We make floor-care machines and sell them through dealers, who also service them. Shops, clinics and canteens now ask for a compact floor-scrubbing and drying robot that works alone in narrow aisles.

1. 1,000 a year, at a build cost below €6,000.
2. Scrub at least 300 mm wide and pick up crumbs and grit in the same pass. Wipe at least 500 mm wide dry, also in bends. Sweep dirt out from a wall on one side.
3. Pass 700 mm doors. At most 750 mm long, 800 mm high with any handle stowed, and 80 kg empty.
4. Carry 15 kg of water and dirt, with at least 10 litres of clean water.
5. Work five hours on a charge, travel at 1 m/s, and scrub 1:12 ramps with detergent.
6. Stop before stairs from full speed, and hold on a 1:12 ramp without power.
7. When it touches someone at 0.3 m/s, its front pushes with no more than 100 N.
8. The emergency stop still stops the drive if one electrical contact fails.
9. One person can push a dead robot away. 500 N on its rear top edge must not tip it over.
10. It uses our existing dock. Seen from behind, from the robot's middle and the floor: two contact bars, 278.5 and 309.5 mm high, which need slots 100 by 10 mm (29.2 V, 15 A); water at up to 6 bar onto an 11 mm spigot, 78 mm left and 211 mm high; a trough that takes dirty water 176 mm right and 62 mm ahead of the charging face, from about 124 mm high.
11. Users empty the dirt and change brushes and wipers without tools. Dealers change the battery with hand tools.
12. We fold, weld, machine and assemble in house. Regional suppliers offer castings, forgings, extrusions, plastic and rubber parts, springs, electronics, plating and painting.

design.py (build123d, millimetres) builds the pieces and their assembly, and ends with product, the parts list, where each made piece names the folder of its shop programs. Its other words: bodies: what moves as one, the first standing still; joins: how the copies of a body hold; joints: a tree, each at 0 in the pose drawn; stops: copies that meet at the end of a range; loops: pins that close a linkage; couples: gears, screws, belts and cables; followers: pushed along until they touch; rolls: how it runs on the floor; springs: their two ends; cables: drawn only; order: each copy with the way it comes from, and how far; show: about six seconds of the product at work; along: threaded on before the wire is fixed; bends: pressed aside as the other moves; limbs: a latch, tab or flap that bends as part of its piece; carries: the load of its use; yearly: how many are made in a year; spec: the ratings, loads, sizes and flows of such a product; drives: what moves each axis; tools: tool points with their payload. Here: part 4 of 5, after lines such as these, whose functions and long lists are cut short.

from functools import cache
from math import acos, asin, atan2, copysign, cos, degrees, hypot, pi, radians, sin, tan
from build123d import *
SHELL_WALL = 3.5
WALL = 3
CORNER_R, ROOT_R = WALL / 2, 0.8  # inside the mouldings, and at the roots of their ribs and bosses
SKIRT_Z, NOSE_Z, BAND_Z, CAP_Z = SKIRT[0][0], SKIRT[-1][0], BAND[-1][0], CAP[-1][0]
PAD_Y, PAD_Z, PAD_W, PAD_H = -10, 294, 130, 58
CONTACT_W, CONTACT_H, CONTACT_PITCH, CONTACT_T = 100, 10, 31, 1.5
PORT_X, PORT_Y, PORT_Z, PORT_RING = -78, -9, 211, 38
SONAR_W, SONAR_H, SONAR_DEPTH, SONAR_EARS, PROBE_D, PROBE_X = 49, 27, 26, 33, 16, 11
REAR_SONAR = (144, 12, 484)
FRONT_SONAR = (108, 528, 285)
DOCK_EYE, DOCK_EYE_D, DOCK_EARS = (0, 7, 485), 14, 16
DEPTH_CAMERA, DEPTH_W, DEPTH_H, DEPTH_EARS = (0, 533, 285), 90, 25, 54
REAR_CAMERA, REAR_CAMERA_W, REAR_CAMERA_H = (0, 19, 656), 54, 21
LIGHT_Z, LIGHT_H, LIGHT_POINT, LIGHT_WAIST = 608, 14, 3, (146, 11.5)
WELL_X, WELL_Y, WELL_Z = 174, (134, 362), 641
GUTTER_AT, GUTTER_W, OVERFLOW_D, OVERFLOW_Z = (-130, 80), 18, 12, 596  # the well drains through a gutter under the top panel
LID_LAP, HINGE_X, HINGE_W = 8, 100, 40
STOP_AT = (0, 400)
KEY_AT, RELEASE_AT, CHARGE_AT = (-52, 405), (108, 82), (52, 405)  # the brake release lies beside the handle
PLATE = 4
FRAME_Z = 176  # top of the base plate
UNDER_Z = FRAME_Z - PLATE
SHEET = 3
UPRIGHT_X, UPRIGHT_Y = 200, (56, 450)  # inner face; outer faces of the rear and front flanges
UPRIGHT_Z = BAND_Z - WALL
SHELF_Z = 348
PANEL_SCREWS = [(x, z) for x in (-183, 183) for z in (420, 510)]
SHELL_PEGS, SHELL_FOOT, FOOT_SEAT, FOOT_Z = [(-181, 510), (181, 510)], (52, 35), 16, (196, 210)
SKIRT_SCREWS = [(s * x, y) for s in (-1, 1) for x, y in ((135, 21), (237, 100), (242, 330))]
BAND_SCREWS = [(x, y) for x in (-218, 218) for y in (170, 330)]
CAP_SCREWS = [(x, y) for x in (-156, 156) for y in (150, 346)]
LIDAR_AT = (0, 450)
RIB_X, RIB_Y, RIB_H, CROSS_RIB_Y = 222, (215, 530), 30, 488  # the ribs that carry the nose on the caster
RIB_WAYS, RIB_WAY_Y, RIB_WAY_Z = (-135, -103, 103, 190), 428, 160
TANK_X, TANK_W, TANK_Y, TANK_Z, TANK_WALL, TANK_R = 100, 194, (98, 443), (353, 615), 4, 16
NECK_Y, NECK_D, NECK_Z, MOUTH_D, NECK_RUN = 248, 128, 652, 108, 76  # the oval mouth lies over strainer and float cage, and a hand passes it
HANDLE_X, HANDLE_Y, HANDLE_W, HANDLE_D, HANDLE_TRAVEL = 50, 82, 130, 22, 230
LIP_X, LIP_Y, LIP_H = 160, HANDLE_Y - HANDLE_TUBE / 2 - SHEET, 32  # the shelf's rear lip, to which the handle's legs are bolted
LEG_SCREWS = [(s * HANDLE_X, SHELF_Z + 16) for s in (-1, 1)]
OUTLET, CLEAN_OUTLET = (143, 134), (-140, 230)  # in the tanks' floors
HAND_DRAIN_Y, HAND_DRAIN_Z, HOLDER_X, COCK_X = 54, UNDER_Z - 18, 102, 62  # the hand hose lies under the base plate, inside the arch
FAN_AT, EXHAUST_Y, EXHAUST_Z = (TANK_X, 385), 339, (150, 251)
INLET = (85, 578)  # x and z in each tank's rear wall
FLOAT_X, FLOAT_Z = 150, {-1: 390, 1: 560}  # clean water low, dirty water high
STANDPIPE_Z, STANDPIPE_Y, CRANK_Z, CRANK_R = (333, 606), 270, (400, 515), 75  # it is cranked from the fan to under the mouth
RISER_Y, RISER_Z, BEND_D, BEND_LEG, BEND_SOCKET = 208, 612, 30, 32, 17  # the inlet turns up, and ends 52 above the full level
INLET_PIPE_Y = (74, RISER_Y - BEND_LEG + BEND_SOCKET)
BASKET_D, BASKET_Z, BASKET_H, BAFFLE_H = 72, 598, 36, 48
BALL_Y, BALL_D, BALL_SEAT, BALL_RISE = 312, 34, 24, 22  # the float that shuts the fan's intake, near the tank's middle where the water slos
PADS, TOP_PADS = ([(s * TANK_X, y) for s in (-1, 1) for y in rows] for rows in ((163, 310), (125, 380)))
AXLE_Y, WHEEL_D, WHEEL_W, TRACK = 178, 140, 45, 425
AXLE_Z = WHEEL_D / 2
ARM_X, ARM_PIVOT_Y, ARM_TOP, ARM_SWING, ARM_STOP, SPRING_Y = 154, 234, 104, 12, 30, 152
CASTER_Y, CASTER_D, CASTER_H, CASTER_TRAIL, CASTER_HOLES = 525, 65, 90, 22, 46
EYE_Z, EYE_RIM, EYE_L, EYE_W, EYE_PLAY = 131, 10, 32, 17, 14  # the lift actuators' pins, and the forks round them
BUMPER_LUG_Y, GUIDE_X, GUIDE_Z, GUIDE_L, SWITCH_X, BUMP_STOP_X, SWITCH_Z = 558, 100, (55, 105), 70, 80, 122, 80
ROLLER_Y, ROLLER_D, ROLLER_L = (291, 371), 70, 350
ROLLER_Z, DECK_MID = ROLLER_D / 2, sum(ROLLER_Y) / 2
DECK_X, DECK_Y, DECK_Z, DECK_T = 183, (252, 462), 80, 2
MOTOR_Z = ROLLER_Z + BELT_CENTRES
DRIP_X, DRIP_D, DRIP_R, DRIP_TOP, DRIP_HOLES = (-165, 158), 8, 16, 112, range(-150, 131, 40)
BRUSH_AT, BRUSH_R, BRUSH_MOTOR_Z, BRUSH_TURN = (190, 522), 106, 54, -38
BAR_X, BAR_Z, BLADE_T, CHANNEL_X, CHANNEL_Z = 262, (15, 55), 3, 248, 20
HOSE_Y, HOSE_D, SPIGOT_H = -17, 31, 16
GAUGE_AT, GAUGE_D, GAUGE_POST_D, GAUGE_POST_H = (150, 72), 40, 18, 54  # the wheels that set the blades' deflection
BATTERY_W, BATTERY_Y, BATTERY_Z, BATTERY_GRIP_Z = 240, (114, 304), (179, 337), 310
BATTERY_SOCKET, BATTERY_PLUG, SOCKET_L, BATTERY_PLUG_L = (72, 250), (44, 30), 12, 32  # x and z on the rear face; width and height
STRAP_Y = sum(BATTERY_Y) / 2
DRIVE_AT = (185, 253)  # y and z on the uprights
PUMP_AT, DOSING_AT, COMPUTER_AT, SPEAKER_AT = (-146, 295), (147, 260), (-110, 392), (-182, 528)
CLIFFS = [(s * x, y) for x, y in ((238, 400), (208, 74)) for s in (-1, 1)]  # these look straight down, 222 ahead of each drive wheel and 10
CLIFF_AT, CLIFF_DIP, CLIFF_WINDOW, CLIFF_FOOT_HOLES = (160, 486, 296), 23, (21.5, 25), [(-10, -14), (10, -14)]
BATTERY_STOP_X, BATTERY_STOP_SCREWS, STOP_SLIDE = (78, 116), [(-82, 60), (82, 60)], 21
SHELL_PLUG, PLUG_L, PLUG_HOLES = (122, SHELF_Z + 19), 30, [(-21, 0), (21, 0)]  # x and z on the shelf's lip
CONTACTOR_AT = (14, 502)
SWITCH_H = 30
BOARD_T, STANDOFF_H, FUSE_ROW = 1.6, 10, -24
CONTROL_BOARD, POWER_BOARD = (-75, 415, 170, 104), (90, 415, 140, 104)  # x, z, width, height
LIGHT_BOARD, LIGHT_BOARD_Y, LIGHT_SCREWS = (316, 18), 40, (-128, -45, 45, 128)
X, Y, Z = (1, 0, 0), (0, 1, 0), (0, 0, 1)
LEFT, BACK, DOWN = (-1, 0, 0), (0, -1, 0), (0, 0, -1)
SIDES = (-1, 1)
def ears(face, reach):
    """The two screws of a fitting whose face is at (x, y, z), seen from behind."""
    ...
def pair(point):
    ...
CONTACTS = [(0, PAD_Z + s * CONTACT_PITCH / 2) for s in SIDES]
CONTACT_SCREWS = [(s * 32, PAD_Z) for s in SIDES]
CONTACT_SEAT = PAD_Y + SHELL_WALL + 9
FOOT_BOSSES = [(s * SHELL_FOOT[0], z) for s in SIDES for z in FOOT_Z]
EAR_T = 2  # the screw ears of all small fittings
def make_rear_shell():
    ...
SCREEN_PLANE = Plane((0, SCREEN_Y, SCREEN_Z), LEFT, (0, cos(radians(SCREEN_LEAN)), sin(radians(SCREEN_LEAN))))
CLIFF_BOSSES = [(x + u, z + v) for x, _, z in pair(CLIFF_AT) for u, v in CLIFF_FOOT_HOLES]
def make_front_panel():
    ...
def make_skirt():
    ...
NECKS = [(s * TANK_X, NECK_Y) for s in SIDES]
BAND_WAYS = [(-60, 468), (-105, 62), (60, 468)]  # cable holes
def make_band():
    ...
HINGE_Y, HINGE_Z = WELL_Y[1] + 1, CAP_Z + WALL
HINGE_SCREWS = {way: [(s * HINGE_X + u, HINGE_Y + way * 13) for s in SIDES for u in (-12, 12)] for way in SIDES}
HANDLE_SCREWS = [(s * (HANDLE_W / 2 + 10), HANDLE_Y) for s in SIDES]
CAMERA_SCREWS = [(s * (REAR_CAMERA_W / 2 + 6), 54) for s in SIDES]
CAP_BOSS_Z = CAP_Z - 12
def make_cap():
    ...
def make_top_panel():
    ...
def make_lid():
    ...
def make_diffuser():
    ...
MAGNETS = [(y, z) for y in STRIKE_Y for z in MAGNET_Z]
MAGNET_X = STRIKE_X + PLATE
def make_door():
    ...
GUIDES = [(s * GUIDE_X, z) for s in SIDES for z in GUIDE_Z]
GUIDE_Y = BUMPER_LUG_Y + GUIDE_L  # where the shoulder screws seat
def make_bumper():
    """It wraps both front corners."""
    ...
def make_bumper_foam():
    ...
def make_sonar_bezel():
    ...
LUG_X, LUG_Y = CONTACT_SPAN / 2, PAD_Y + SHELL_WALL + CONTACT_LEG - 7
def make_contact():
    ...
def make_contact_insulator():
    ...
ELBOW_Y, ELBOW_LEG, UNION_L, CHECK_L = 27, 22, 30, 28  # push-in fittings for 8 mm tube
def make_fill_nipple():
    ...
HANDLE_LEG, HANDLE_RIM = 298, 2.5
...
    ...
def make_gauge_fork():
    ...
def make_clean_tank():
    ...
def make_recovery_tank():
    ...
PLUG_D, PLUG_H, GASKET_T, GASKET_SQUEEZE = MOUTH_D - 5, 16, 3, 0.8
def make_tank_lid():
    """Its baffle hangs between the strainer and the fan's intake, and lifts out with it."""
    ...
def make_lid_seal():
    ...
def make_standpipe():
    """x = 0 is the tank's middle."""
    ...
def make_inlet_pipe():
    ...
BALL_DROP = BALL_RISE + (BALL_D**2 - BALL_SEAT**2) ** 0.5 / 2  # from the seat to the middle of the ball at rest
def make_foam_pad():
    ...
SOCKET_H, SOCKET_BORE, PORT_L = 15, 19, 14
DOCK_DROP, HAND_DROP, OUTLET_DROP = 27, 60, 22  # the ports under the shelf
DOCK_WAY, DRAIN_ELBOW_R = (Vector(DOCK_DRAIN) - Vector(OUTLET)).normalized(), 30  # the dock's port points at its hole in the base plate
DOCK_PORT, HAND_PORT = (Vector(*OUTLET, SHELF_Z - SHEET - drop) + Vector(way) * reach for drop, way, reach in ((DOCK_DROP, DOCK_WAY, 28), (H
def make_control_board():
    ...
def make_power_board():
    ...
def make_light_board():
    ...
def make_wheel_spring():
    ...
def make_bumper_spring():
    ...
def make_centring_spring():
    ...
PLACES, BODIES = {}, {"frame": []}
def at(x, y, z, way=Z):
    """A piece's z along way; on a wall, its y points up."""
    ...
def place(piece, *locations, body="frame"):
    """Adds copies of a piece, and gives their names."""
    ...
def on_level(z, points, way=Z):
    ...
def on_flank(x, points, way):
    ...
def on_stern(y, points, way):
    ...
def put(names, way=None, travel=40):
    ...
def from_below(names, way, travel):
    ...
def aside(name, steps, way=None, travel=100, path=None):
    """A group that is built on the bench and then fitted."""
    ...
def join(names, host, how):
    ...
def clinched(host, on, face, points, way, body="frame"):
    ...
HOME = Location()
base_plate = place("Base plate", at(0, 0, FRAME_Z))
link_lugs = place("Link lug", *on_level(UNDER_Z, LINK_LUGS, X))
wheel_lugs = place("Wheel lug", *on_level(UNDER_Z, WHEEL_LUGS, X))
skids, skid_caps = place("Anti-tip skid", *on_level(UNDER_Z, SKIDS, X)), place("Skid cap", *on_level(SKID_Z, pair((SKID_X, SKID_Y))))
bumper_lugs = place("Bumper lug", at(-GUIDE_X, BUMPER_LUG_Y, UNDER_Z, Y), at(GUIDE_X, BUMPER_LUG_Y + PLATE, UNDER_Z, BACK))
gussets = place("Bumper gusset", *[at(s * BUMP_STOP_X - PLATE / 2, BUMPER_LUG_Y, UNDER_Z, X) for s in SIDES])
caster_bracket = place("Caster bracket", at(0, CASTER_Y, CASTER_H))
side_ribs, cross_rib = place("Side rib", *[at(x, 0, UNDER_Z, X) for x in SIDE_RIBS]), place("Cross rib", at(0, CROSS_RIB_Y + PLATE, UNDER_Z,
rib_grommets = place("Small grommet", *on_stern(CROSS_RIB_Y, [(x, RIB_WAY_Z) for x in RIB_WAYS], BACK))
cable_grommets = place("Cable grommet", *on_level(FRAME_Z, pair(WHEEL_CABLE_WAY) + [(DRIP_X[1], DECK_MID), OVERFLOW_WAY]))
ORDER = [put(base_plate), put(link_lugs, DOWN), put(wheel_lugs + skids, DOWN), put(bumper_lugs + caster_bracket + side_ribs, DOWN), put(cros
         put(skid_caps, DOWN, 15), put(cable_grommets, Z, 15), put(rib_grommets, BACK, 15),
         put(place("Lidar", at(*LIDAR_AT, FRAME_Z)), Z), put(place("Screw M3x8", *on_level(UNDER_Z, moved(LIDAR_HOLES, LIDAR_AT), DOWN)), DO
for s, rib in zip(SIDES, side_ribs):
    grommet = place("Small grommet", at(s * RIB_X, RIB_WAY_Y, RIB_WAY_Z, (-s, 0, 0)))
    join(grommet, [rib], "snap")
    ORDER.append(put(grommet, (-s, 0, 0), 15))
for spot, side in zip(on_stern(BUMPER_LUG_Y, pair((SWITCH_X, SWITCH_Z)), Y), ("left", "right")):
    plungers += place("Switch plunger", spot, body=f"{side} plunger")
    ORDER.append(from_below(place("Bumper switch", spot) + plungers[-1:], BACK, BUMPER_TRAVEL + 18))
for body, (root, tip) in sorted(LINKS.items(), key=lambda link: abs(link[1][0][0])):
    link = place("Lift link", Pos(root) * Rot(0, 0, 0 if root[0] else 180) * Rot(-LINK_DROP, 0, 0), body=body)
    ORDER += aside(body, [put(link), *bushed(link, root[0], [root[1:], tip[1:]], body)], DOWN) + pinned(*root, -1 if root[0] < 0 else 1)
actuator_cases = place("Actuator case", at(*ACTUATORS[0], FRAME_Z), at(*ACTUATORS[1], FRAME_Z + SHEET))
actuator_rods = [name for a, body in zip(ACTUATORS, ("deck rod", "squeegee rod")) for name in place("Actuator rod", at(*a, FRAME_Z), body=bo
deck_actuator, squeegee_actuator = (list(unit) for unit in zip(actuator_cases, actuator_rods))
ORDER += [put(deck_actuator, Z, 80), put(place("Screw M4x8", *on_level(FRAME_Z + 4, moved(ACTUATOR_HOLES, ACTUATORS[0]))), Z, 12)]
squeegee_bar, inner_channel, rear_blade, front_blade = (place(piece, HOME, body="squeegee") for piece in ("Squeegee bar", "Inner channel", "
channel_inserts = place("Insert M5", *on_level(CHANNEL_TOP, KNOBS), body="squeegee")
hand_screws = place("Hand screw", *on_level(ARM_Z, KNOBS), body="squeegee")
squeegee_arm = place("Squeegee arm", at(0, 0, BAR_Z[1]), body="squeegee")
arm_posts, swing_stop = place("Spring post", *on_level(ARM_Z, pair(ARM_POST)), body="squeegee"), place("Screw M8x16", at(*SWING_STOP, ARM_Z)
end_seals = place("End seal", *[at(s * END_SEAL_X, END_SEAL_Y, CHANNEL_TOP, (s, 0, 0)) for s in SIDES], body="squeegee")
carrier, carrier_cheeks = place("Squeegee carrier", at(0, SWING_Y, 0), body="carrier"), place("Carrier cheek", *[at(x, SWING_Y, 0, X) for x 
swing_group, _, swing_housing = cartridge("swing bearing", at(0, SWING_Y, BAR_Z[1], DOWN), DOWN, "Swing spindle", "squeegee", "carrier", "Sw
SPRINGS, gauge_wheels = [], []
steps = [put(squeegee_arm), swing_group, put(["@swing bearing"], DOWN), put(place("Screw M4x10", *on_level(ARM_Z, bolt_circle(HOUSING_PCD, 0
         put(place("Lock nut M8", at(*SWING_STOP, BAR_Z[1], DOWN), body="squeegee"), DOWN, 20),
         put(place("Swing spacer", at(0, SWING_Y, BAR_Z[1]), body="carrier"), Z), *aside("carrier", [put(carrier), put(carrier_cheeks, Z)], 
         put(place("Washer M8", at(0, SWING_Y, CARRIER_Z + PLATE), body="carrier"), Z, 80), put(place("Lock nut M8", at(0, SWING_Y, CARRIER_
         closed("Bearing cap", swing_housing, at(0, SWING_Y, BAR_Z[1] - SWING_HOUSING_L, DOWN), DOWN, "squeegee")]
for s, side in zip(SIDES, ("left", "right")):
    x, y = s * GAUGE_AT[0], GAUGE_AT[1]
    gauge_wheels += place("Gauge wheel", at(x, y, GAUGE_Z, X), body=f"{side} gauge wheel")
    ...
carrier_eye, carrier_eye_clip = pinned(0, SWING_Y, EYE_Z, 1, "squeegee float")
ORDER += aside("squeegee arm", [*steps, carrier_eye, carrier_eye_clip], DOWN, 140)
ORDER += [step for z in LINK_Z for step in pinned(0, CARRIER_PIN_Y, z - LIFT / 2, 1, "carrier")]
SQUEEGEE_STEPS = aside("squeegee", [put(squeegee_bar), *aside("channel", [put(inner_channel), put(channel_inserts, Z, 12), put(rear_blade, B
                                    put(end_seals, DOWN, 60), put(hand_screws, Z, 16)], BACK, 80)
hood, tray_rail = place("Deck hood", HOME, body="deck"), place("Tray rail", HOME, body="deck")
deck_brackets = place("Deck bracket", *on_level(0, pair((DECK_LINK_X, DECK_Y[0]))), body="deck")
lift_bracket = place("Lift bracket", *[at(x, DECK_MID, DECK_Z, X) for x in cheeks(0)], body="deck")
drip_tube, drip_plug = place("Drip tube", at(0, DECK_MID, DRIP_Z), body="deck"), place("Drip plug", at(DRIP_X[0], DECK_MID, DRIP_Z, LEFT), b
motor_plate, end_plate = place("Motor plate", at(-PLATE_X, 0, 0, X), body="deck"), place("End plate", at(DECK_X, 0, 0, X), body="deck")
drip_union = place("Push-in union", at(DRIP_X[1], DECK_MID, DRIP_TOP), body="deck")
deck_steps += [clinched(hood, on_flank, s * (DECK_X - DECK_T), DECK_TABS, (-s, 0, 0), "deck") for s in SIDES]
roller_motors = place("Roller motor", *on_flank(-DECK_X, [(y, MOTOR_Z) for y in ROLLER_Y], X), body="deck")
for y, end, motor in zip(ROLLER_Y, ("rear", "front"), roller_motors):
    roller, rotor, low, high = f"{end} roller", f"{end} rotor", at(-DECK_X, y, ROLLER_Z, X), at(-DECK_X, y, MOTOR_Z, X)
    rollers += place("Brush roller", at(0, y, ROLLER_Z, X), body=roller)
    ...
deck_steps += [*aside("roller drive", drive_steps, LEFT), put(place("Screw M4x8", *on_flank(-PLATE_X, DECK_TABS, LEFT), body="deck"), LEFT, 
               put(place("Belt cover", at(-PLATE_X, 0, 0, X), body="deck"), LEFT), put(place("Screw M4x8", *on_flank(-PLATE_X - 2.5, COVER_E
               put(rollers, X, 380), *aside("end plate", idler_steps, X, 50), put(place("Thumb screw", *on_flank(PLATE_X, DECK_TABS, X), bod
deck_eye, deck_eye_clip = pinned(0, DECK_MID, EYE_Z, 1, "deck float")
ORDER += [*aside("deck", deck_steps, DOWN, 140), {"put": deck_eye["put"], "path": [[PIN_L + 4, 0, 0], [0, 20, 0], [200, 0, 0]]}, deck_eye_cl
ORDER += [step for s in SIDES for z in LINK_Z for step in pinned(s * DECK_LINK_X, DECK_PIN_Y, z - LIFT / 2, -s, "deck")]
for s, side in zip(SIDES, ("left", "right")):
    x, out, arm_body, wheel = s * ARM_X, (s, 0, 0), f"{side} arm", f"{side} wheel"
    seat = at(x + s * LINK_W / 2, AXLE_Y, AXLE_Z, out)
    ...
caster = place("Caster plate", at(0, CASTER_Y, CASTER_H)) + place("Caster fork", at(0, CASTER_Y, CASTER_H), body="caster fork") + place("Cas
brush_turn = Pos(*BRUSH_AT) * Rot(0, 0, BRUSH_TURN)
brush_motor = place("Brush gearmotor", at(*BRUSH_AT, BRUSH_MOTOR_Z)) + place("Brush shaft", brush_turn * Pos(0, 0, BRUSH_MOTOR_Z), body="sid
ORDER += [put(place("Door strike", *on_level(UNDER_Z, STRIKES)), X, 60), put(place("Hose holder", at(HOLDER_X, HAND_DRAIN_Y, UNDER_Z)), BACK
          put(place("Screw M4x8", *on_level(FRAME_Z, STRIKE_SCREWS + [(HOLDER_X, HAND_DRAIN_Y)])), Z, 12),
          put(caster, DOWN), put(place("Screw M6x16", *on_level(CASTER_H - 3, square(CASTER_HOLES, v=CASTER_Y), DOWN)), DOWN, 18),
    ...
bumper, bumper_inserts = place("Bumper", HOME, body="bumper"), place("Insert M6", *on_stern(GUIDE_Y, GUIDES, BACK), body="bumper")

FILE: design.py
bumper_springs = place("Bumper spring", *on_stern(BUMPER_LUG_Y + PLATE, GUIDES, Y))
SPRINGS += [{"copy": name, "from": ["frame", [x, BUMPER_LUG_Y + PLATE, z]], "to": ["bumper", [x, GUIDE_Y, z]]} for name, (x, z) in zip(bumper_springs, GUIDES)]

join(bumper_inserts, bumper, "press")  # knurled, and melted in
bumper_foam = place("Bumper foam", HOME, body="bumper")
join(bumper_foam, bumper, "glue")
side_brush = place("Side brush", brush_turn, body="side brush")
join(side_brush, brush_motor[1:], "snap")
ORDER += [put(place("Thin nut M12", *on_stern(BUMPER_LUG_Y + PLATE, pair((SWITCH_X, SWITCH_Z)), Y)), Y),
          put(place("Cliff sensor", *[spot * Rot(0, 0, 90) for spot in on_level(UNDER_Z, CLIFFS, DOWN)]) + place("Loudspeaker", at(*SPEAKER_AT, UNDER_Z, DOWN)), DOWN),
          put(place("Screw M3x8", *on_level(UNDER_Z - 3, CLIFF_SCREWS + moved(SPEAKER_HOLES, SPEAKER_AT), DOWN)), DOWN, 12),
          *SQUEEGEE_STEPS, put(place("Skirt", HOME), Z, 300), put(place("Screw M4x8", *on_level(FRAME_Z + WALL, SKIRT_SCREWS)), Z, 12),
          put(bumper_springs, Y, 70), *aside("bumper", [put(bumper), put(bumper_inserts, BACK, 15), put(bumper_foam, Y)], Y, 120), from_below(place("Shoulder screw", *on_stern(GUIDE_Y, GUIDES, BACK), body="bumper"), BACK, GUIDE_L + 11),
          put(side_brush, DOWN)]

# ---------------------------------------------------------------- Uprights, battery, shelf and electronics
for s, piece in zip(SIDES, ("Left upright", "Right upright")):
    wall = place(piece, HOME)
    top, front = ([spot for spot in spots if s * spot[0] > 0] for spots in (BAND_SCREWS, TRAY_SCREWS + PANEL_SCREWS))
    ORDER += aside(piece.lower(), [put(wall), clinched(wall, on_flank, s * (UPRIGHT_X + SHEET), moved(DRIVE_HOLES, DRIVE_AT), (s, 0, 0)),
                                   clinched(wall, on_level, UPRIGHT_Z - SHEET, top, DOWN), clinched(wall, on_stern, UPRIGHT_Y[1] - SHEET, front, BACK)], Z)
    grommet = place("Peg grommet", *on_stern(UPRIGHT_Y[0], [SHELL_PEGS[s > 0]], BACK))
    join(grommet, wall, "snap")
    ORDER.append(put(grommet, BACK, 12))
ORDER.append(put(place("Screw M4x8", *on_level(FRAME_Z + SHEET, FOOT_SCREWS)), Z, 12))
for s, unit in zip(SIDES, ("Roller driver", "Servo drive")):
    ORDER += [put(place(unit, at(s * UPRIGHT_X, *DRIVE_AT, (-s, 0, 0))), (-s, 0, 0)), put(place("Screw M4x8", *on_flank(s * (UPRIGHT_X - 3), moved(DRIVE_HOLES, DRIVE_AT), (-s, 0, 0))), (-s, 0, 0), 12)]
ORDER += [put(place("Water pump", at(*PUMP_AT, FRAME_Z)) + place("Dosing valve", at(*DOSING_AT, FRAME_Z)), Z), put(place("Screw M4x8", *on_level(FRAME_Z + 4, moved(PUMP_HOLES, PUMP_AT) + moved(DOSING_HOLES, DOSING_AT))), Z, 12),
          put(place("Battery tray", at(0, STRAP_Y, FRAME_Z)), Z), put(place("Battery strap", at(0, STRAP_Y, BATTERY_Z[0])), Z, 200), put(place("Screw M4x10", *on_level(BATTERY_Z[0] + 2, STRAP_SCREWS)), Z, 12)]
shelf, fan = place("Tank shelf", at(0, 0, SHELF_Z)), place("Suction fan", at(*FAN_AT, SHELF_Z - SHEET))
hung = fan + place("Computer", at(*COMPUTER_AT, SHELF_Z - SHEET)) + place("Drain valve", at(*OUTLET, SHELF_Z - SHEET)) + place("Tank outlet", at(*CLEAN_OUTLET, SHELF_Z - SHEET))
shelf_pads = place("Foam pad", *on_level(SHELF_Z, PADS))
join(shelf_pads, shelf, "glue")
exhaust, exhaust_clip = place("Exhaust hose", at(FAN_AT[0], EXHAUST_Y, EXHAUST_Z[0])), place("Suction hose clip", at(FAN_AT[0], EXHAUST_Y, EXHAUST_Z[1] - 12))
join(exhaust, fan, "press")
join(exhaust_clip, exhaust, "clamp")
ORDER += aside("shelf", [put(shelf), *[clinched(shelf, on_flank, s * (UPRIGHT_X - SHEET), SHELF_SCREWS, (-s, 0, 0)) for s in SIDES], put(hung, DOWN), put(place("Screw M4x8", *on_level(SHELF_Z, UNDER_SHELF)), Z, 12),
                         put(shelf_pads + place("Fan gasket", at(*FAN_AT, SHELF_Z - SHEET)), Z), put(exhaust, DOWN), put(exhaust_clip, DOWN, 110)], Z, 480)
ORDER += [put(place("Screw M4x8", *on_flank(s * (UPRIGHT_X + SHEET), SHELF_SCREWS, (s, 0, 0))), (s, 0, 0), 12) for s in SIDES]
ORDER += [put(place("Shell plug", *on_stern(LIP_Y, [SHELL_PLUG], BACK)), BACK), put(place("Screw M3x8", *on_stern(LIP_Y - 3, moved(PLUG_HOLES, SHELL_PLUG), BACK)), BACK, 12)]
# The battery is changed from behind: with the rear shell off, its plug is pulled, the suction hose is drawn off the squeegee, and two screws free its stop
STUDS = moved(ACTUATOR_HOLES, ACTUATORS[1])
battery, battery_plug = place("Battery", at(0, STRAP_Y, BATTERY_Z[0])), place("Battery plug", *on_stern(BATTERY_Y[0], [BATTERY_SOCKET], BACK))
battery_stop, stop_studs = place("Battery stop", at(0, 0, FRAME_Z)), place("Clinch stud M4", *on_level(FRAME_Z, STUDS))
join(battery_plug, battery, "press")  # held by its sprung contacts
join(stop_studs, battery_stop, "press")  # clinched
BATTERY_STEPS = [{"put": battery, "path": [[0, -20, 0.5], [0, -340, 0]]},
                 *aside("battery stop", [put(battery_stop), put(stop_studs, DOWN, 16), {"put": squeegee_actuator, "path": [[0, 0, 12], [0, -80, 0]]}, put(place("Lock nut M4", *on_level(FRAME_Z + SHEET + 4, STUDS)), Z, 12)],
                        path=[[0, -STOP_SLIDE, 0], [0, 0, FRAME_Z + 1 + EYE_RIM - EYE_Z], [0, -20, 0], [0, 0, 10], [0, -160, 0]]),
                 put(place("Screw M6x8", *on_level(FRAME_Z + SHEET, BATTERY_STOP_SCREWS)), Z, 12), put(battery_plug, BACK, 180)]
TRAY_FACE, BOARD_Y = UPRIGHT_Y[1] + TRAY_T, UPRIGHT_Y[1] + STANDOFF_H
tray, standoffs = place("Electronics tray", at(0, UPRIGHT_Y[1], 0)), place("Standoff M3", *on_stern(UPRIGHT_Y[1], STANDOFFS, Y))
tray_nuts = place("Clinch nut M4", *on_stern(UPRIGHT_Y[1], moved(CONTACTOR_HOLES, CONTACTOR_AT), BACK))
join(standoffs + tray_nuts, tray, "press")  # clinched
ORDER += aside("electronics", [put(tray), put(standoffs + tray_nuts, BACK, 15),
                               put(place("Control board", *on_stern(BOARD_Y, [CONTROL_BOARD[:2]], Y)) + place("Power board", *on_stern(BOARD_Y, [POWER_BOARD[:2]], Y)) + place("Contactor", *on_stern(TRAY_FACE, [CONTACTOR_AT], Y)), Y),
                               put(place("Screw M3x8", *on_stern(BOARD_Y + BOARD_T, STANDOFFS, Y)) + place("Screw M4x8", *on_stern(TRAY_FACE + 3, moved(CONTACTOR_HOLES, CONTACTOR_AT), Y)), Y, 12)], Y)
ORDER.append(put(place("Screw M4x8", *on_stern(TRAY_FACE, TRAY_SCREWS, Y)), Y, 12))


# ---------------------------------------------------------------- Shells
def sonars(point, out, inward):
    """A pair of ultrasonic sensors in their bezels, screwed on from inside."""
    steps = []
    for face in pair(point):
        bezel, sensor = place("Sonar bezel", at(*face, out)), place("Ultrasonic sensor", at(*face, out))
        join(sensor, bezel, "glue")  # bedded in silicone, which also seals it
        steps += [*aside(bezel[0].lower().replace("-", " "), [put(bezel), put(sensor, inward)], inward, 40),
                  put(place("Small tapping screw", *on_stern(face[1] + inward[1] * SONAR_DEPTH, ears(face, SONAR_EARS), inward)), inward, 12)]
    return steps


CLIFF_SEATS = [Pos(foot) * Location(CLIFF_SEAT) for foot in pair(CLIFF_AT)]


def front_cliffs():
    """The two front cliff sensors on their brackets, screwed on from inside."""
    steps, sight = [], tuple(CLIFF_SEAT.z_dir)
    for side, foot, seat in zip(("left", "right"), pair(CLIFF_AT), CLIFF_SEATS):
        steps += aside(f"{side} cliff sensor", [put(place("Cliff bracket", at(*foot))), put(place("Cliff sensor", seat), sight), put(place("Screw M3x8", *[seat * Pos(u, v, 3) for u, v in CLIFF_HOLES]), sight, 12)], BACK, 40)
    return steps + [put(place("Small tapping screw", *on_stern(CLIFF_AT[1] - SHEET, CLIFF_BOSSES, BACK)), BACK, 12)]


rear_shell, front_panel, screen = place("Rear shell", HOME), place("Front panel", HOME), place("Touch screen", Location(SCREEN_PLANE))
join(screen, front_panel, "glue")  # foam tape under the cover glass
terminals = [(LUG_Y, z) for _, z in CONTACTS]
fill_nipple, fill_elbow = place("Fill nipple", at(PORT_X, PORT_Y - 1.7, PORT_Z, BACK)), place("Push-in elbow", at(PORT_X, ELBOW_Y - ELBOW_LEG, PORT_Z, Y))
check_valve = place("Check valve", at(PORT_X, ELBOW_Y, PORT_Z + ELBOW_LEG))
join(fill_nipple + check_valve, fill_elbow, "press")  # held by the toothed collet of the fitting, and sealed by its O-ring
SHELL_STEPS = aside("rear shell", [put(rear_shell), *sonars(REAR_SONAR, BACK, Y), put(place("Dock receiver", at(*DOCK_EYE, BACK)) + place("Charging contact", *on_stern(PAD_Y + SHELL_WALL, CONTACTS, BACK)), Y),
                              put(place("Contact insulator", at(0, CONTACT_SEAT, PAD_Z, BACK)), Y),
                              put(place("Small tapping screw", *on_stern(CONTACT_SEAT + EAR_T, CONTACT_SCREWS, Y), *on_stern(DOCK_EYE[1] + 14 + EAR_T, ears(DOCK_EYE, DOCK_EARS), Y)), Y, 12),
                              put(place("Port washer", at(PORT_X, PORT_Y, PORT_Z, BACK)), BACK), put(fill_nipple, BACK),
                              put(place("Thin nut M12", at(PORT_X, PORT_Y + SHELL_WALL, PORT_Z, Y)), Y), put(fill_elbow, Y), put(check_valve, Z, 20),
                              put(place("Screw M4x8", *on_flank(LUG_X - CONTACT_T, terminals, LEFT)), LEFT, 12), put(place("Lock nut M4", *on_flank(LUG_X, terminals, X)), X, 10),
                              put(place("Shell foot", *on_level(0, pair((SHELL_FOOT[0], 0)))), Y), put(place("Large tapping screw", *on_stern(FOOT_SEAT + PLATE, FOOT_BOSSES, Y)), Y, 20)], path=[[0, -10, 0.2], [0, -440, 15.5]])
SHELL_STEPS.append(put(place("Screw M4x12", *on_level(UNDER_Z, pair(SHELL_FOOT), DOWN)), DOWN, 14))
SHELL_STEPS += aside("front panel", [put(front_panel), *sonars(FRONT_SONAR, Y, BACK), *front_cliffs(), put(place("Depth camera", at(*DEPTH_CAMERA, Y)), BACK),
                               put(place("Small tapping screw", *on_stern(DEPTH_CAMERA[1] - 18 - EAR_T, ears(DEPTH_CAMERA, DEPTH_EARS), BACK)), BACK, 12), put(screen, tuple(SCREEN_PLANE.z_dir))], path=[[0, 32, -3.2], [0, 230, 0]])
SHELL_STEPS.append(put(place("Screw M4x8", *on_stern(UPRIGHT_Y[1] + WALL, PANEL_SCREWS, Y)), Y, 45))

# ---------------------------------------------------------------- Tanks and hoses
tanks = []
for s, piece in zip(SIDES, ("Clean tank", "Recovery tank")):
    vessel = place(piece, at(s * TANK_X, 0, 0))
    inlet, floor = place("Tank grommet", at(s * INLET[0], TANK_Y[0], INLET[1], Y)), place("Tank grommet", *on_level(TANK_Z[0], [OUTLET, FAN_AT] if s > 0 else [CLEAN_OUTLET]))
    level_switch, seal = (place(name, at(s * FLOAT_X, TANK_Y[0], FLOAT_Z[s], Y)) for name in ("Float switch", "Float seal"))
    join(inlet + floor + seal, vessel, "press")
    join(level_switch, seal, "press")
    steps = [put(vessel), put(inlet + seal, BACK, 15), put(level_switch, BACK, 80), put(floor, DOWN, 15)]
    if s < 0:
        pipe = place("Fill valve", at(-INLET[0], TANK_Y[0], INLET[1], Y))
        steps.append(put(pipe, BACK, 110))
    else:
        pipe, riser = place("Inlet pipe", at(INLET[0], INLET_PIPE_Y[0], INLET[1], Y)), place("Inlet elbow", at(INLET[0], RISER_Y, INLET[1]))
        strainer, standpipe = place("Strainer", at(INLET[0], RISER_Y, BASKET_Z)), place("Standpipe", at(TANK_X, 0, 0))
        cage, demister = place("Fan filter", at(TANK_X, STANDPIPE_Y, STANDPIPE_Z[1])), place("Demister", at(TANK_X, BALL_Y, STANDPIPE_Z[1]))
        ball = place("Float ball", at(FAN_AT[0], BALL_Y, STANDPIPE_Z[1] - BALL_DROP), body="float ball")
        join(standpipe, floor[1:], "press")
        join(riser, pipe, "glue")  # PVC cement
        for part, host in ((cage, standpipe), (demister, cage), (strainer, riser)):
            join(part, host, "press")  # pushed on by hand
        steps += [{"put": standpipe, "path": [[0, 0, 30], [0, -70, 0], [0, 0, 300]]}, put(pipe, BACK, 120), {"put": riser, "path": [[0, BEND_SOCKET + 2, 0], [0, 0, 110]]}, put(strainer, Z, 70),
                  *aside("float cage", [put(cage + ball), put(demister, DOWN, 60)], Z, 110)]
    join(pipe, inlet, "press")
    ORDER += aside(piece.lower(), steps, Z, 320)
    tanks += vessel
water_filter = place("Water filter", at(*CLEAN_OUTLET, SHELF_Z - SHEET + SOCKET_H))
suction_hose, drain_hose, hand_hose = (place(piece, HOME) for piece in ("Suction hose", "Drain hose", "Hand drain hose"))
suction_clip, cock = place("Suction hose clip", at(INLET[0], 80, INLET[1], Y)), place("Drain cock", at(COCK_X, HAND_DRAIN_Y, HAND_DRAIN_Z, LEFT))
drain_clips = place("Drain hose clip", Location(Plane(DOCK_PORT + DOCK_WAY * 4, Vector(Z).cross(DOCK_WAY), DOCK_WAY)), at(*(HAND_PORT - Vector(0, 4)), BACK), at(COCK_X + 12, HAND_DRAIN_Y, HAND_DRAIN_Z, LEFT))
join(water_filter, ["Tank outlet-1"], "press")  # its O-ring holds it with a few newtons
join(suction_hose, pipe, "press")
join(drain_hose + hand_hose, ["Drain valve-1"], "press")
join(cock, hand_hose, "press")
cuff_clip = place("Cuff clip", at(0, HOSE_Y, BAR_Z[1] + ROOT_R) * Rot(0, 0, 90), body="squeegee")  # it holds the hose on the bar's spigot
HOSE_STEPS = [{"put": suction_hose + drain_hose + hand_hose, "in_place": "threaded"}]
for clip, hose in zip(suction_clip + cuff_clip + drain_clips, 2 * suction_hose + drain_hose + 2 * hand_hose):
    join([clip], [hose], "clamp")
    HOSE_STEPS.append({"put": [clip], "along": hose})
HOSE_STEPS.append({"put": cock, "path": [[-20, 0, 0], [0, -20, -20], [0, 0, -30], [0, -100, 0]]})
ORDER.append(put(water_filter, Z, 320))

# ---------------------------------------------------------------- Band, cap and lid
band, diffuser, band_pads = place("Band", HOME), place("Light diffuser", HOME), place("Foam pad", *on_level(UPRIGHT_Z, TOP_PADS, DOWN))
cap, top_panel, lid = place("Cap", HOME), place("Top panel", at(0, 0, CAP_Z)), place("Lid", HOME, body="lid")
stop_button = place("Stop switch", at(*STOP_AT, CAP_Z + WALL)) + place("Stop button", at(*STOP_AT, CAP_Z + WALL))
handle = place("Handle case", at(0, HANDLE_Y, CAP_Z)) + place("Handle grip", at(0, HANDLE_Y, CAP_Z), body="handle")
hinges = [place("Fixed hinge leaf", spot) + place("Lid hinge leaf", spot, body="lid") for spot in on_level(HINGE_Z, pair((HINGE_X, HINGE_Y)))]
tank_lids = place("Tank lid", at(*NECKS[0], NECK_Z), at(*NECKS[1], NECK_Z + GASKET_T - GASKET_SQUEEZE))
lid_seal, neck_seals = place("Lid seal", at(*NECKS[1], NECK_Z - GASKET_SQUEEZE)), place("Neck seal", *on_level(WELL_Z, NECKS))
door, magnets = place("Service door", HOME, body="door"), place("Door magnet", *on_flank(MAGNET_X, MAGNETS, X), body="door")
debris_tray = place("Debris tray", HOME, body="debris tray")
join(diffuser + band_pads, band, "glue")
join(top_panel, cap, "glue")
join(magnets, door, "glue")
join(lid_seal, tank_lids[1:], "press")
join(lid_seal, tanks[1:], "rests")  # the fan's suction draws the lid down on it with up to 280 N, and it lifts off freely when the fan stands
join(neck_seals, cap, "snap")
join(tank_lids[:1], tanks, "rests")  # loose, so that the clean tank breathes
ORDER += [*aside("band", [put(band), put(diffuser, Y, 25), put(place("Light board", at(0, LIGHT_BOARD_Y + BOARD_T, LIGHT_Z, BACK)), Y, 20),
                          put(place("Small tapping screw", *on_stern(LIGHT_BOARD_Y + BOARD_T, [(x, LIGHT_Z) for x in LIGHT_SCREWS], Y)), Y, 12), put(band_pads, DOWN)], Z, 130),
          put(place("Screw M4x8", *on_level(BAND_Z, BAND_SCREWS)), Z, 12),
          *aside("cap", [put(cap), put(top_panel, Z), {"put": place("Rear camera", at(*REAR_CAMERA)), "path": [[0, 8, 0], [0, 0, -60]]},
                         put(place("Small tapping screw", *on_level(CAP_BOSS_Z - EAR_T, CAMERA_SCREWS, DOWN)), DOWN, 12), put(stop_button, Z, 60), put(neck_seals, Z),
                         put(place("Key switch", at(*KEY_AT, CAP_Z)) + place("Release button", at(*RELEASE_AT, CAP_Z)) + place("Charging socket", at(*CHARGE_AT, CAP_Z)), Z),
                         put(place("Stop switch nut", *on_level(CAP_Z - WALL, [STOP_AT, CHARGE_AT], DOWN)) + place("Key switch nut", *on_level(CAP_Z - WALL, [KEY_AT, RELEASE_AT], DOWN)), DOWN, 50)], Z),
          put(place("Large tapping screw", *on_level(WELL_Z, CAP_SCREWS)), Z, 20), put(handle, Z, 350), put(place("Small tapping screw", *on_level(CAP_Z + HANDLE_RIM, HANDLE_SCREWS)), Z, 12),
          put(place("Screw M6x16", *on_stern(LIP_Y, LEG_SCREWS, BACK)), BACK, 20), *BATTERY_STEPS, *HOSE_STEPS,
          put(tank_lids[:1], Z), *aside("recovery lid", [put(tank_lids[1:]), put(lid_seal, DOWN)], Z, 50), put(lid, Z), *[put(hinge, Z) for hinge in hinges],
          put(place("Small tapping screw", *on_level(CAP_Z + 1.5, HINGE_SCREWS[1])) + place("Small tapping screw", *on_level(CAP_Z + 1.5, HINGE_SCREWS[-1]), body="lid"), Z, 12),
          *SHELL_STEPS, put(debris_tray, X, 470), *aside("door", [put(door), put(magnets, LEFT, 10)], X, 40)]

# ================================================================ Harness
# Sockets on the two boards: x and z in the product. The power board's XT60s lie flat at its lower and upper edges; battery and contactor are bolted to M5 studs by ring lugs.
CONTROL_SOCKETS = {name: (-144 + 12.5 * k, 371) for k, name in enumerate(("pump", "clean float", "squeegee lift", "left bumper", "left cliff", "right bumper", "right cliff", "side brush", "deck lift", "dirty float", "drain valve", "dosing valve"))}
CONTROL_SOCKETS |= {name: (x, 401) for name, x in (("release", -142), ("brakes", -120), ("front cliff", -101), ("battery bus", -50), ("fan", -30), ("dock", -12))} | {"precharge": (-2, 441)}
CONTROL_SOCKETS |= {name: (x, 459) for name, x in (("rear bus", -143), ("drive bus", -126.5), ("front bus", -110), ("computer", -95.5), ("light", -80), ("key", -66), ("stop", -52), ("second stop", -41.5), ("contactor", -29), ("supply", -14))}
POWER_SOCKETS = {name: (70 + 22 * k, POWER_BOARD[1] - POWER_BOARD[3] / 2) for k, name in enumerate(("rollers", "fan", "wheels", "charge"))}
POWER_SOCKETS |= {"battery minus": (33, 381), "battery plus": (52, 381), "contactor in": (80, 436), "contactor out": (100, 436)}
POWER_SOCKETS |= {"logic": (40, 433), "precharge": (60, 437), "dock": (152, 409), "charging socket": (132, POWER_BOARD[1] + POWER_BOARD[3] / 2)}


def socket(spot, out=482, shift=0):
    """The first two corners of a lead that is plugged into a board."""
    return [(spot[0] + shift, BOARD_Y + BOARD_T, spot[1]), (spot[0] + shift, out, spot[1])]


def edge_plug(name, z, shift=0):
    """The first two corners of a lead that leaves an XT60 or a stud straight, along the power board."""
    x, edge = POWER_SOCKETS[name]
    return [(x + shift, PLUG_Y, edge), (x + shift, PLUG_Y, z)]


def dropped(name, z, out=482):
    """From the control board down to its lane under the shelf."""
    return [*socket(CONTROL_SOCKETS[name], out), (CONTROL_SOCKETS[name][0], out, z)]


def lead(d, corners, finish="black rubber", to="frame", carried=1):
    """A cable along straight runs with bends of 3.5 diameters; its last points, as many as carried, go with the body to."""
    corners = [Vector(c) for c in corners]
    ways = [(b - a).normalized() for a, b in zip(corners, corners[1:])]
    points = [(corners[0], ways[0])]
    for corner, into, out in zip(corners[1:], ways, ways[1:]):
        reach = 3.5 * d * tan(radians(into.get_angle(out) / 2))
        points += [(corner - into * reach, into), (corner + out * reach, out)]
    points.append((corners[-1], ways[-1]))
    return {"d": d, "finish": finish, "through": [[to if k >= len(points) - carried else "frame", tuple(p), tuple(way)] for k, (p, way) in enumerate(points)]}


def under_nose(x, z, y=335):
    """From a lane down through the left cable way, and forward under the base plate."""
    return [(x, 420, z), (x, y, z), (x, y, UNDER_Z - 5), (x, 430, UNDER_Z - 5)]


def through_rib(k):
    return [(RIB_WAYS[k], CROSS_RIB_Y - (14, 16, 32, 46)[k], RIB_WAY_Z), (RIB_WAYS[k], CROSS_RIB_Y + 18, RIB_WAY_Z)]


def down_to_hub(s):
    x, y = WHEEL_CABLE_WAY
    return [(s * x, y, 115), (s * 94, 136, AXLE_Z - 2), (s * 94, AXLE_Y, AXLE_Z), (s * (ARM_X + 27), AXLE_Y, AXLE_Z)]


def to_side_cliff(s):
    x, y = CLIFFS[1]
    return [(s * (RIB_X - 40), RIB_WAY_Y, RIB_WAY_Z), (s * (x + 4), RIB_WAY_Y, RIB_WAY_Z), (s * (x + 4), y + 10, RIB_WAY_Z + 3)]


def to_battery(x, y, z, pin):
    """Back under the fan, across the battery's front, and along its right side to its plug."""
    side, rear, low = BATTERY_W / 2 + 8, BATTERY_Y[0] - BATTERY_PLUG_L + 10, BATTERY_SOCKET[1] + pin
    return [(x, 400, FAN_LANE_Z), (x, y, z), (side, y, z), (side, rear, low), (BATTERY_SOCKET[0] + BATTERY_PLUG[0] / 2, rear, low)]


def to_shell_plug(x, y, z):
    """Back along the right upright, close under the shelf, and up to the plug on its lip."""
    return [(x, 440, LANE_Z), (x, y, LANE_Z), (x - 14, y, z), (SHELL_PLUG[0] + PLUG_L / 2, y, z)]


def from_shell_plug(x, y, z, low):
    """On from that plug, down into a loop that lets the rear shell stand 250 off."""
    return [(SHELL_PLUG[0] - PLUG_L / 2, y, z), (x, y, z), (x, y, low)]


def up_to_cap(name, shift, z):
    x, y = BAND_WAYS[0]
    return [*socket(CONTROL_SOCKETS[name], 476), (CONTROL_SOCKETS[name][0], 476, 540), (x + shift, y, 590), (x + shift, y, z)]


RED, BLACK, TUBE = "red rubber", "black rubber", "white plastic"
POLE = 3.6  # from the middle of an XT60 plug
PLUG_Y, LANE_Z, FAN_LANE_Z = BOARD_Y + BOARD_T + 4, SHELF_Z - 11, 288
DRIVE_FRONT, DRIVE_X = DRIVE_AT[0] + 75, UPRIGHT_X - 15
SONAR_BACK, FRONT_SONAR_BACK = REAR_SONAR[1] + 22.5, FRONT_SONAR[1] - 22.5
UNDER = UNDER_Z - 5
OUTLET_Z, PUMP_Z = SHELF_Z - SHEET - OUTLET_DROP, FRAME_Z + 44 + PORT_L
CABLES = [
    # Power
    *[lead(7, edge_plug(pole, FAN_LANE_Z) + to_battery(POWER_SOCKETS[pole][0], 314, 269 + pin, pin), colour) for pole, pin, colour in (("battery minus", -3, BLACK), ("battery plus", 7, RED))],
    *[lead(7, [*edge_plug(end, CONTACTOR_AT[1] + 12 * s), (CONTACTOR_AT[0] + 26, PLUG_Y, CONTACTOR_AT[1] + 12 * s)], RED) for s, end in zip(SIDES, ("contactor in", "contactor out"))],
    lead(4, [*socket(POWER_SOCKETS["logic"], 492), *socket(CONTROL_SOCKETS["supply"], 492)[::-1]]),
    lead(3, [*socket(POWER_SOCKETS["dock"], 490), *socket(CONTROL_SOCKETS["dock"], 490)[::-1]]),
    lead(3, [*socket(POWER_SOCKETS["precharge"], 480), *socket(CONTROL_SOCKETS["precharge"], 480)[::-1]]),
    lead(3, [*socket(CONTROL_SOCKETS["contactor"]), (CONTROL_SOCKETS["contactor"][0], 475, CONTACTOR_AT[1]), (CONTACTOR_AT[0] - 26, 475, CONTACTOR_AT[1])]),
    lead(8, [*edge_plug("wheels", 288), (DRIVE_X, 440, 288), (DRIVE_X, DRIVE_FRONT, 288)]),
    lead(6, [*edge_plug("fan", 284), (FAN_AT[0] - 8, FAN_AT[1] + 32, 284)]),
    lead(3, [*dropped("fan", 300, 490), (-25.5, 490, 279), (-25.5, 455, 279), (FAN_AT[0] - 23, FAN_AT[1] + 23.5, 280)]),
    lead(7, [*edge_plug("rollers", 246), (-DRIVE_X, PLUG_Y, 246), (-DRIVE_X, DRIVE_FRONT, 246)]),
    *[lead(4, [*edge_plug("charge", 312 + 3 * s, POLE * s), (186 + 3 * s, PLUG_Y, 312 + 3 * s), *to_shell_plug(186 + 3 * s, 59 - 4 * s, 362)], colour) for s, colour in ((-1, BLACK), (1, RED))],
    *[lead(4, [*from_shell_plug(80, 59 - 4 * s, 362, 195), (112, 34 - 4 * s, 195), (112, 28 - 4 * s, z), (85, LUG_Y + 4, z), (LUG_X, LUG_Y + 4, z)], colour) for s, (_, z), colour in zip(SIDES, CONTACTS[::-1], (BLACK, RED))],
    # Motors and brakes
    lead(6, [(UPRIGHT_X - 31, WHEEL_CABLE_WAY[1], 222), (*WHEEL_CABLE_WAY, 222), *down_to_hub(1)], to="right arm"),
    lead(6, [(DRIVE_X, DRIVE_FRONT, 250), (DRIVE_X, 308.5, 250), (-WHEEL_CABLE_WAY[0] + 6, 308.5, 250), (-WHEEL_CABLE_WAY[0] - 14, 270, 232), (*pair(WHEEL_CABLE_WAY)[0], 222), *down_to_hub(-1)], to="left arm"),
    lead(3, [*dropped("brakes", 254, 490), (150, 484, 254), (DRIVE_X + 8, 440, 264), (DRIVE_X + 8, DRIVE_FRONT, 264)]),
    lead(5, [(-DRIVE_X, DRIVE_FRONT, 284), (-DRIVE_X, 328, 284), (-112, 328, 284), (-112, 320, 200), (-112, 320, 150), (-56, 320, 138), (-56, ROLLER_Y[0], MOTOR_Z), (81 - DECK_X, ROLLER_Y[0], MOTOR_Z)], to="deck", carried=5),
    lead(5, [(-DRIVE_X, DRIVE_FRONT, 293), (-DRIVE_X, 346, 293), (-114, 346, 293), (-114, 346, 150), (-56, 342, 138), (-56, ROLLER_Y[1], MOTOR_Z), (81 - DECK_X, ROLLER_Y[1], MOTOR_Z)], to="deck", carried=5),
    lead(4, [*dropped("deck lift", 304, 484), (-40, 338, 304), (-40, 338, FRAME_Z + 108)]),
    lead(4, [*dropped("squeegee lift", 258, 484), (-126, 330, 258), (-127, 250, 258), (-127, 98, 238), (-52, 98, 238)]),
    lead(3, [*dropped("side brush", 262), *under_nose(-89.5, 262)[:3], (-89.5, 436, UNDER), through_rib(3)[0], (*BRUSH_AT, RIB_WAY_Z), (*BRUSH_AT, BRUSH_MOTOR_Z + 80)]),
    # Pump, valves and floats
    lead(3, [*dropped("pump", 325), (-144, 474, 258), (PUMP_AT[0], 300, 258), (PUMP_AT[0] - 10, 262, 258), (PUMP_AT[0] - 10, 262, FRAME_Z + 36)]),
    lead(3, [*dropped("dosing valve", 256), (40, 445, 256), (140, 440, 242), (164, 400, 242), (164, 325, 242), (139, 305, 200), (139, DOSING_AT[1] + 13, 200)]),
    lead(3, [*dropped("drain valve", 264), (40, 438, 264), (135, 432, 264), (160, 400, 264), (160, 240, 264), (OUTLET[0], 205, 295), (OUTLET[0], OUTLET[1] + 42, 295)]),
    lead(3, [*dropped("dirty float", 272), (40, 430, 272), (130, 426, 272), (168, 380, 272), (168, 300, LANE_Z), (168, 42, LANE_Z), (FLOAT_X, 50, 400), (FLOAT_X, 66, FLOAT_Z[1]), (FLOAT_X, TANK_Y[0] - 12, FLOAT_Z[1])]),
    lead(3, [*dropped("clean float", 264), (-127, 330, 264), (-130, 250, 264), (-140, 62, 264), (-FLOAT_X, 62, FLOAT_Z[-1]), (-FLOAT_X, TANK_Y[0] - 12, FLOAT_Z[-1])]),
    # Bumper switches; the cliff sensors in three pairs, with a core for each sensor
    lead(3, [*dropped("left bumper", 262), *under_nose(-98.5, 262), *through_rib(1), (-SWITCH_X, 538, RIB_WAY_Z), (-SWITCH_X, 538, SWITCH_Z + SWITCH_H / 2)]),
    lead(3, [*dropped("right bumper", 262), *under_nose(-94, 262)[:3], (-94, 446, UNDER), *through_rib(2), (SWITCH_X, 538, RIB_WAY_Z), (SWITCH_X, 538, SWITCH_Z + SWITCH_H / 2)]),
    lead(3, [*dropped("front cliff", 305, 486), (-101, 400, 305), (-CLIFF_AT[0], 400, 305), (-CLIFF_AT[0], 400, 266), (-CLIFF_AT[0], 491, 266), *[(CLIFF_SEATS[0] * Pos(0, v, 8)).position for v in (-20, -10)]]),
    lead(3, [(seat * Pos(s * 10, 0, 9.5)).position for s, seat in zip(SIDES, CLIFF_SEATS)]),
    *[lead(3, [*dropped(f"{side} cliff", z), *under_nose(x, z)[:3], (x, RIB_WAY_Y - 6, UNDER), *to_side_cliff(s)]) for s, side, x, z in ((-1, "left", -107.5, 268), (1, "right", -85, 256))],
    *[lead(3, [(x - s * 6, y - 10, UNDER - 2), (x - s * 6, 130, UNDER - 2), (u + s * 6, v + 10, UNDER - 4)]) for s, (x, y), (u, v) in zip(SIDES, CLIFFS, CLIFFS[2:])],
    # CAN bus with 12 V, from unit to unit
    lead(4, [*socket(CONTROL_SOCKETS["rear bus"], 477), (-158, 477, 420), (-158, 476, 344), (175, 476, 344), *to_shell_plug(175, 59, 374)]),
    lead(4, [*from_shell_plug(70, 59, 374, 300), (70, 40, 240), (124, 46, 240), (124, 40, 400), (140, 58, REAR_SONAR[2]), (150, SONAR_BACK, REAR_SONAR[2])]),
    *[lead(3, [(s * 130, SONAR_BACK, REAR_SONAR[2]), (s * 130, 64, REAR_SONAR[2]), (s * 5, 64, DOCK_EYE[2]), (s * 5, DOCK_EYE[1] + 21, DOCK_EYE[2])]) for s in SIDES],
    lead(3, [*dropped("drive bus", 326, 488), (-156, 488, 326), (-DRIVE_X - 4, 465, 326), (-DRIVE_X - 4, 455, 268), (-DRIVE_X - 4, DRIVE_FRONT, 268)]),
    lead(3, [(-DRIVE_X, DRIVE_FRONT, 228), (-DRIVE_X, 357, 228), (DRIVE_X, 357, 228), (DRIVE_X, DRIVE_FRONT, 228)]),

    lead(3, [*dropped("battery bus", FAN_LANE_Z, 490), (24, 440, FAN_LANE_Z), *to_battery(24, 316, 258, -11)]),
    lead(3, [*dropped("front bus", 298, 490), (-110, 390, 298), (-137, 390, FRONT_SONAR[2]), (-137, 450, FRONT_SONAR[2]), (-113, 470, FRONT_SONAR[2]), (-113, FRONT_SONAR_BACK, FRONT_SONAR[2])]),
    lead(3, [(s * 98, y, FRONT_SONAR[2]) for s, y in ((-1, FRONT_SONAR_BACK), (-1, 494.5), (1, 494.5), (1, FRONT_SONAR_BACK))]),
    lead(4, [*socket(CONTROL_SOCKETS["computer"], 488), (-88, 488, 328), (-88, COMPUTER_AT[1] + 48, 328)]),
    # Computer to lidar, loudspeaker, cameras and screen; the loops let the front panel stand 150 off
    lead(3, [(-50, 355, 325), (-28, 355, 325), (-28, 355, 296), (-80, 350, 296), (-80, 350, UNDER), (-80, 385, UNDER), (-80, 412, 186), (-60, LIDAR_AT[1], 186), (-30, LIDAR_AT[1], 186)]),
    lead(3, [(-103, COMPUTER_AT[1] - 48, 325), (-103, 332, 325), *under_nose(-103, 0)[2:], *through_rib(0), (RIB_WAYS[0], SPEAKER_AT[1], RIB_WAY_Z), (SPEAKER_AT[0] + 23, SPEAKER_AT[1], RIB_WAY_Z)]),
    lead(3, [(-50, 405, 325), (-14, 405, 325), (-14, 355, 325), (-14, 355, 298), (-14, 470, 298), (-14, DEPTH_CAMERA[1] - 25, 292)]),
    lead(4, [(-50, 418, 340), (0, 418, 340), (0, 335, 340), (0, 335, 311), (5, 484, 311), (5, 484, 385), (5, 513, 385)]),
    lead(3, [(-50, 430, 330), (-25, 430, 330), (-23, 489, 330), (-23, 489, 500), (BAND_WAYS[0][0], 474, 590), (BAND_WAYS[0][0], 474, 636), (-176, 420, 636), (-176, 110, 636), (-150, 52, 636), (-70, 36, 650), (-REAR_CAMERA_W / 2, 36, 650)]),
    # Cap
    lead(4, [*up_to_cap("stop", 6, 645), (0, 445, 645), (0, STOP_AT[1] + 11, 645)]),
    lead(3, [*socket(CONTROL_SOCKETS["second stop"], 477), (-41.5, 477, 535), (-66, 462, 575), (-66, 462, 640), (-6, 435, 640), (0, STOP_AT[1] + 11, 638)]),
    lead(6, [*edge_plug("charging socket", 485), (125, 478, 515), (110, 478, 545), (*BAND_WAYS[2], 590), (*BAND_WAYS[2], 650), (CHARGE_AT[0], CHARGE_AT[1] + 11, 650)]),
    lead(3, [*up_to_cap("key", 0, 650), (KEY_AT[0], KEY_AT[1] + 9.5, 650)]),
    lead(3, [*socket(CONTROL_SOCKETS["release"]), (-152, 482, 440), (-152, 476, 535), (BAND_WAYS[0][0], 461, 560), (BAND_WAYS[0][0], 461, 632), (186, 420, 632), (186, RELEASE_AT[1], 648), (RELEASE_AT[0] + 9.5, RELEASE_AT[1], 648)]),
    lead(3, [*up_to_cap("light", -6, 631), (-184, 420, 630), (-184, 110, 630), (-150, 62, 631), (*BAND_WAYS[1], 631), (*BAND_WAYS[1], LIGHT_Z), (BAND_WAYS[1][0], LIGHT_BOARD_Y + BOARD_T, LIGHT_Z)]),
    lead(8, [(PORT_X, ELBOW_Y, PORT_Z + ELBOW_LEG + CHECK_L + PORT_L), (PORT_X, ELBOW_Y, 310), (-66, 30, 455), (-135, 38, 455), (-135, 44, 335), (-62, 50, 335), (-62, 52, 490), (-INLET[0], 39, INLET[1]), (-INLET[0], TANK_Y[0] - 12 - PORT_L, INLET[1])], TUBE),
    lead(8, [(CLEAN_OUTLET[0], CLEAN_OUTLET[1] + 14 + PORT_L, OUTLET_Z), (CLEAN_OUTLET[0], 270, OUTLET_Z), (PUMP_AT[0] - 11, PUMP_AT[1] + 23, OUTLET_Z), (PUMP_AT[0] - 11, PUMP_AT[1] + 23, PUMP_Z)], TUBE),
    lead(8, [(PUMP_AT[0] + 11, PUMP_AT[1] + 23, PUMP_Z), (PUMP_AT[0] + 11, PUMP_AT[1] + 23, 291), (DOSING_AT[0], PUMP_AT[1] + 23, 291), (*DOSING_AT, 291), (*DOSING_AT, FRAME_Z + 50 + PORT_L)], TUBE),
    lead(8, [(DOSING_AT[0], DOSING_AT[1] + 13 + PORT_L, FRAME_Z + 40), (DRIP_X[1], DECK_MID, FRAME_Z + 40), (DRIP_X[1], DECK_MID, DRIP_TOP + UNION_L / 2)], TUBE, to="deck", carried=2),
    lead(OVERFLOW_D, [(*GUTTER_AT, OVERFLOW_Z + 18), (*GUTTER_AT, 520), (OVERFLOW_WAY[0], OVERFLOW_WAY[1], 410), (*OVERFLOW_WAY, UNDER_Z - 22)], TUBE),
]


def copies(piece, shape):
    return [location * shape for location in PLACES[piece]]


if __name__ == "__main__":
    assembly = Compound(children=[
        *copies("Rear shell", make_rear_shell()),  # Rear shell
        *copies("Front panel", make_front_panel()),  # Front panel
        *copies("Skirt", make_skirt()),  # Skirt
        *copies("Band", make_band()),  # Band
        *copies("Cap", make_cap()),  # Cap
        *copies("Top panel", make_top_panel()),  # Top panel
        *copies("Lid", make_lid()),  # Lid
        *copies("Light diffuser", make_diffuser()),  # Light diffuser
        *copies("Service door", make_door()),  # Service door
        *copies("Bumper", make_bumper()),  # Bumper
        *copies("Bumper foam", make_bumper_foam()),  # Bumper foam
        *copies("Sonar bezel", make_sonar_bezel()),  # Sonar bezel
        *copies("Charging contact", make_contact()),  # Charging contact
        *copies("Contact insulator", make_contact_insulator()),  # Contact insulator
        *copies("Fill nipple", make_fill_nipple()),  # Fill nipple
        *copies("Base plate", make_base_plate()),  # Base plate
        *copies("Link lug", make_link_lug()),  # Link lug
        *copies("Wheel lug", make_wheel_lug()),  # Wheel lug
        *copies("Anti-tip skid", make_skid()),  # Anti-tip skid
        *copies("Door strike", make_door_strike()),  # Door strike
        *copies("Bumper lug", make_bumper_lug()),  # Bumper lug
        *copies("Bumper gusset", make_bumper_gusset()),  # Bumper gusset
        *copies("Caster bracket", make_caster_bracket()),  # Caster bracket
        *copies("Brush bracket", make_brush_bracket()),  # Brush bracket
        *copies("Cliff bracket", make_cliff_bracket()),  # Cliff bracket
        *copies("Side rib", make_side_rib()),  # Side rib
        *copies("Cross rib", make_cross_rib()),  # Cross rib
        *copies("Shell foot", make_shell_foot()),  # Shell foot
        *copies("Left upright", make_left_upright()),  # Left upright
        *copies("Right upright", make_right_upright()),  # Right upright
        *copies("Tank shelf", make_shelf()),  # Tank shelf
        *copies("Battery tray", make_battery_tray()),  # Battery tray
        *copies("Battery strap", make_battery_strap()),  # Battery strap
        *copies("Battery stop", make_battery_stop()),  # Battery stop
        *copies("Electronics tray", make_electronics_tray()),  # Electronics tray
        *copies("Wheel arm", make_wheel_arm()),  # Wheel arm
        *copies("Wheel spring", make_wheel_spring()),  # Wheel spring
        *copies("Bumper spring", make_bumper_spring()),  # Bumper spring
        *copies("Centring spring", make_centring_spring()),  # Centring spring
        *copies("Lift link", make_link()),  # Lift link
        *copies("Pivot pin", make_pin()),  # Pivot pin
        *copies("Deck hood", make_deck_hood()),  # Deck hood
        *copies("Tray rail", make_tray_rail()),  # Tray rail
        *copies("Deck bracket", make_deck_bracket()),  # Deck bracket
        *copies("Lift bracket", make_lift_bracket()),  # Lift bracket
        *copies("Motor plate", make_motor_plate()),  # Motor plate
        *copies("End plate", make_end_plate()),  # End plate
        *copies("Belt cover", make_belt_cover()),  # Belt cover
        *copies("Bearing housing", make_bearing_housing()),  # Bearing housing
        *copies("Swing housing", make_swing_housing()),  # Swing housing
        *copies("Drive spindle", make_drive_spindle()),  # Drive spindle
        *copies("Idler spindle", make_idler_spindle()),  # Idler spindle
        *copies("Swing spindle", make_swing_spindle()),  # Swing spindle
        *copies("Debris tray", make_debris_tray()),  # Debris tray
        *copies("Drip tube", make_drip_tube()),  # Drip tube
        *copies("Squeegee bar", make_squeegee_bar()),  # Squeegee bar
        *copies("Inner channel", make_inner_channel()),  # Inner channel
        *copies("Rear blade", make_rear_blade()),  # Rear blade
        *copies("Front blade", make_front_blade()),  # Front blade
        *copies("End seal", make_end_seal()),  # End seal
        *copies("Squeegee arm", make_squeegee_arm()),  # Squeegee arm
        *copies("Squeegee carrier", make_carrier()),  # Squeegee carrier
        *copies("Carrier cheek", make_carrier_cheek()),  # Carrier cheek
        *copies("Swing spacer", make_swing_spacer()),  # Swing spacer
        *copies("Gauge post", make_gauge_post()),  # Gauge post
        *copies("Clean tank", make_clean_tank()),  # Clean tank
        *copies("Recovery tank", make_recovery_tank()),  # Recovery tank
        *copies("Tank lid", make_tank_lid()),  # Tank lid
        *copies("Lid seal", make_lid_seal()),  # Lid seal
        *copies("Standpipe", make_standpipe()),  # Standpipe
        *copies("Inlet pipe", make_inlet_pipe()),  # Inlet pipe
        *copies("Foam pad", make_foam_pad()),  # Foam pad
        *copies("Control board", make_control_board()),  # Control board
        *copies("Power board", make_power_board()),  # Power board
        *copies("Light board", make_light_board()),  # Light board
        *copies("Hub stator", make_hub_stator()),  # Hub stator
        *copies("Hub rotor", make_hub_rotor()),  # Hub rotor
        *copies("Hub brake", make_hub_brake()),  # Hub brake
        *copies("Brake lever", make_brake_lever()),  # Brake lever
        *copies("Tyre", make_tyre()),  # Tyre
        *copies("Caster plate", make_caster_plate()),  # Caster plate
        *copies("Caster fork", make_caster_fork()),  # Caster fork
        *copies("Caster wheel", small_wheel(CASTER_D, 25, 8.1)),  # Caster wheel
        *copies("Gauge fork", make_gauge_fork()),  # Gauge fork
        *copies("Gauge wheel", small_wheel(GAUGE_D, 16, 6.1)),  # Gauge wheel
        *copies("Rubber buffer", make_buffer()),  # Rubber buffer
        *copies("Skid cap", make_skid_cap()),  # Skid cap
        *copies("Flanged bush", make_bush()),  # Flanged bush
        *copies("Actuator case", make_actuator_case()),  # Actuator case
        *copies("Actuator rod", make_actuator_rod()),  # Actuator rod
        *copies("Roller motor", make_roller_motor()),  # Roller motor
        *copies("Roller motor rotor", make_roller_rotor()),  # Roller motor rotor
        *copies("Roller pulley", make_roller_pulley()),  # Roller pulley
        *copies("Motor pulley", make_motor_pulley()),  # Motor pulley
        *copies("Toothed belt", make_belt()),  # Toothed belt
        *copies("Brush roller", make_roller()),  # Brush roller
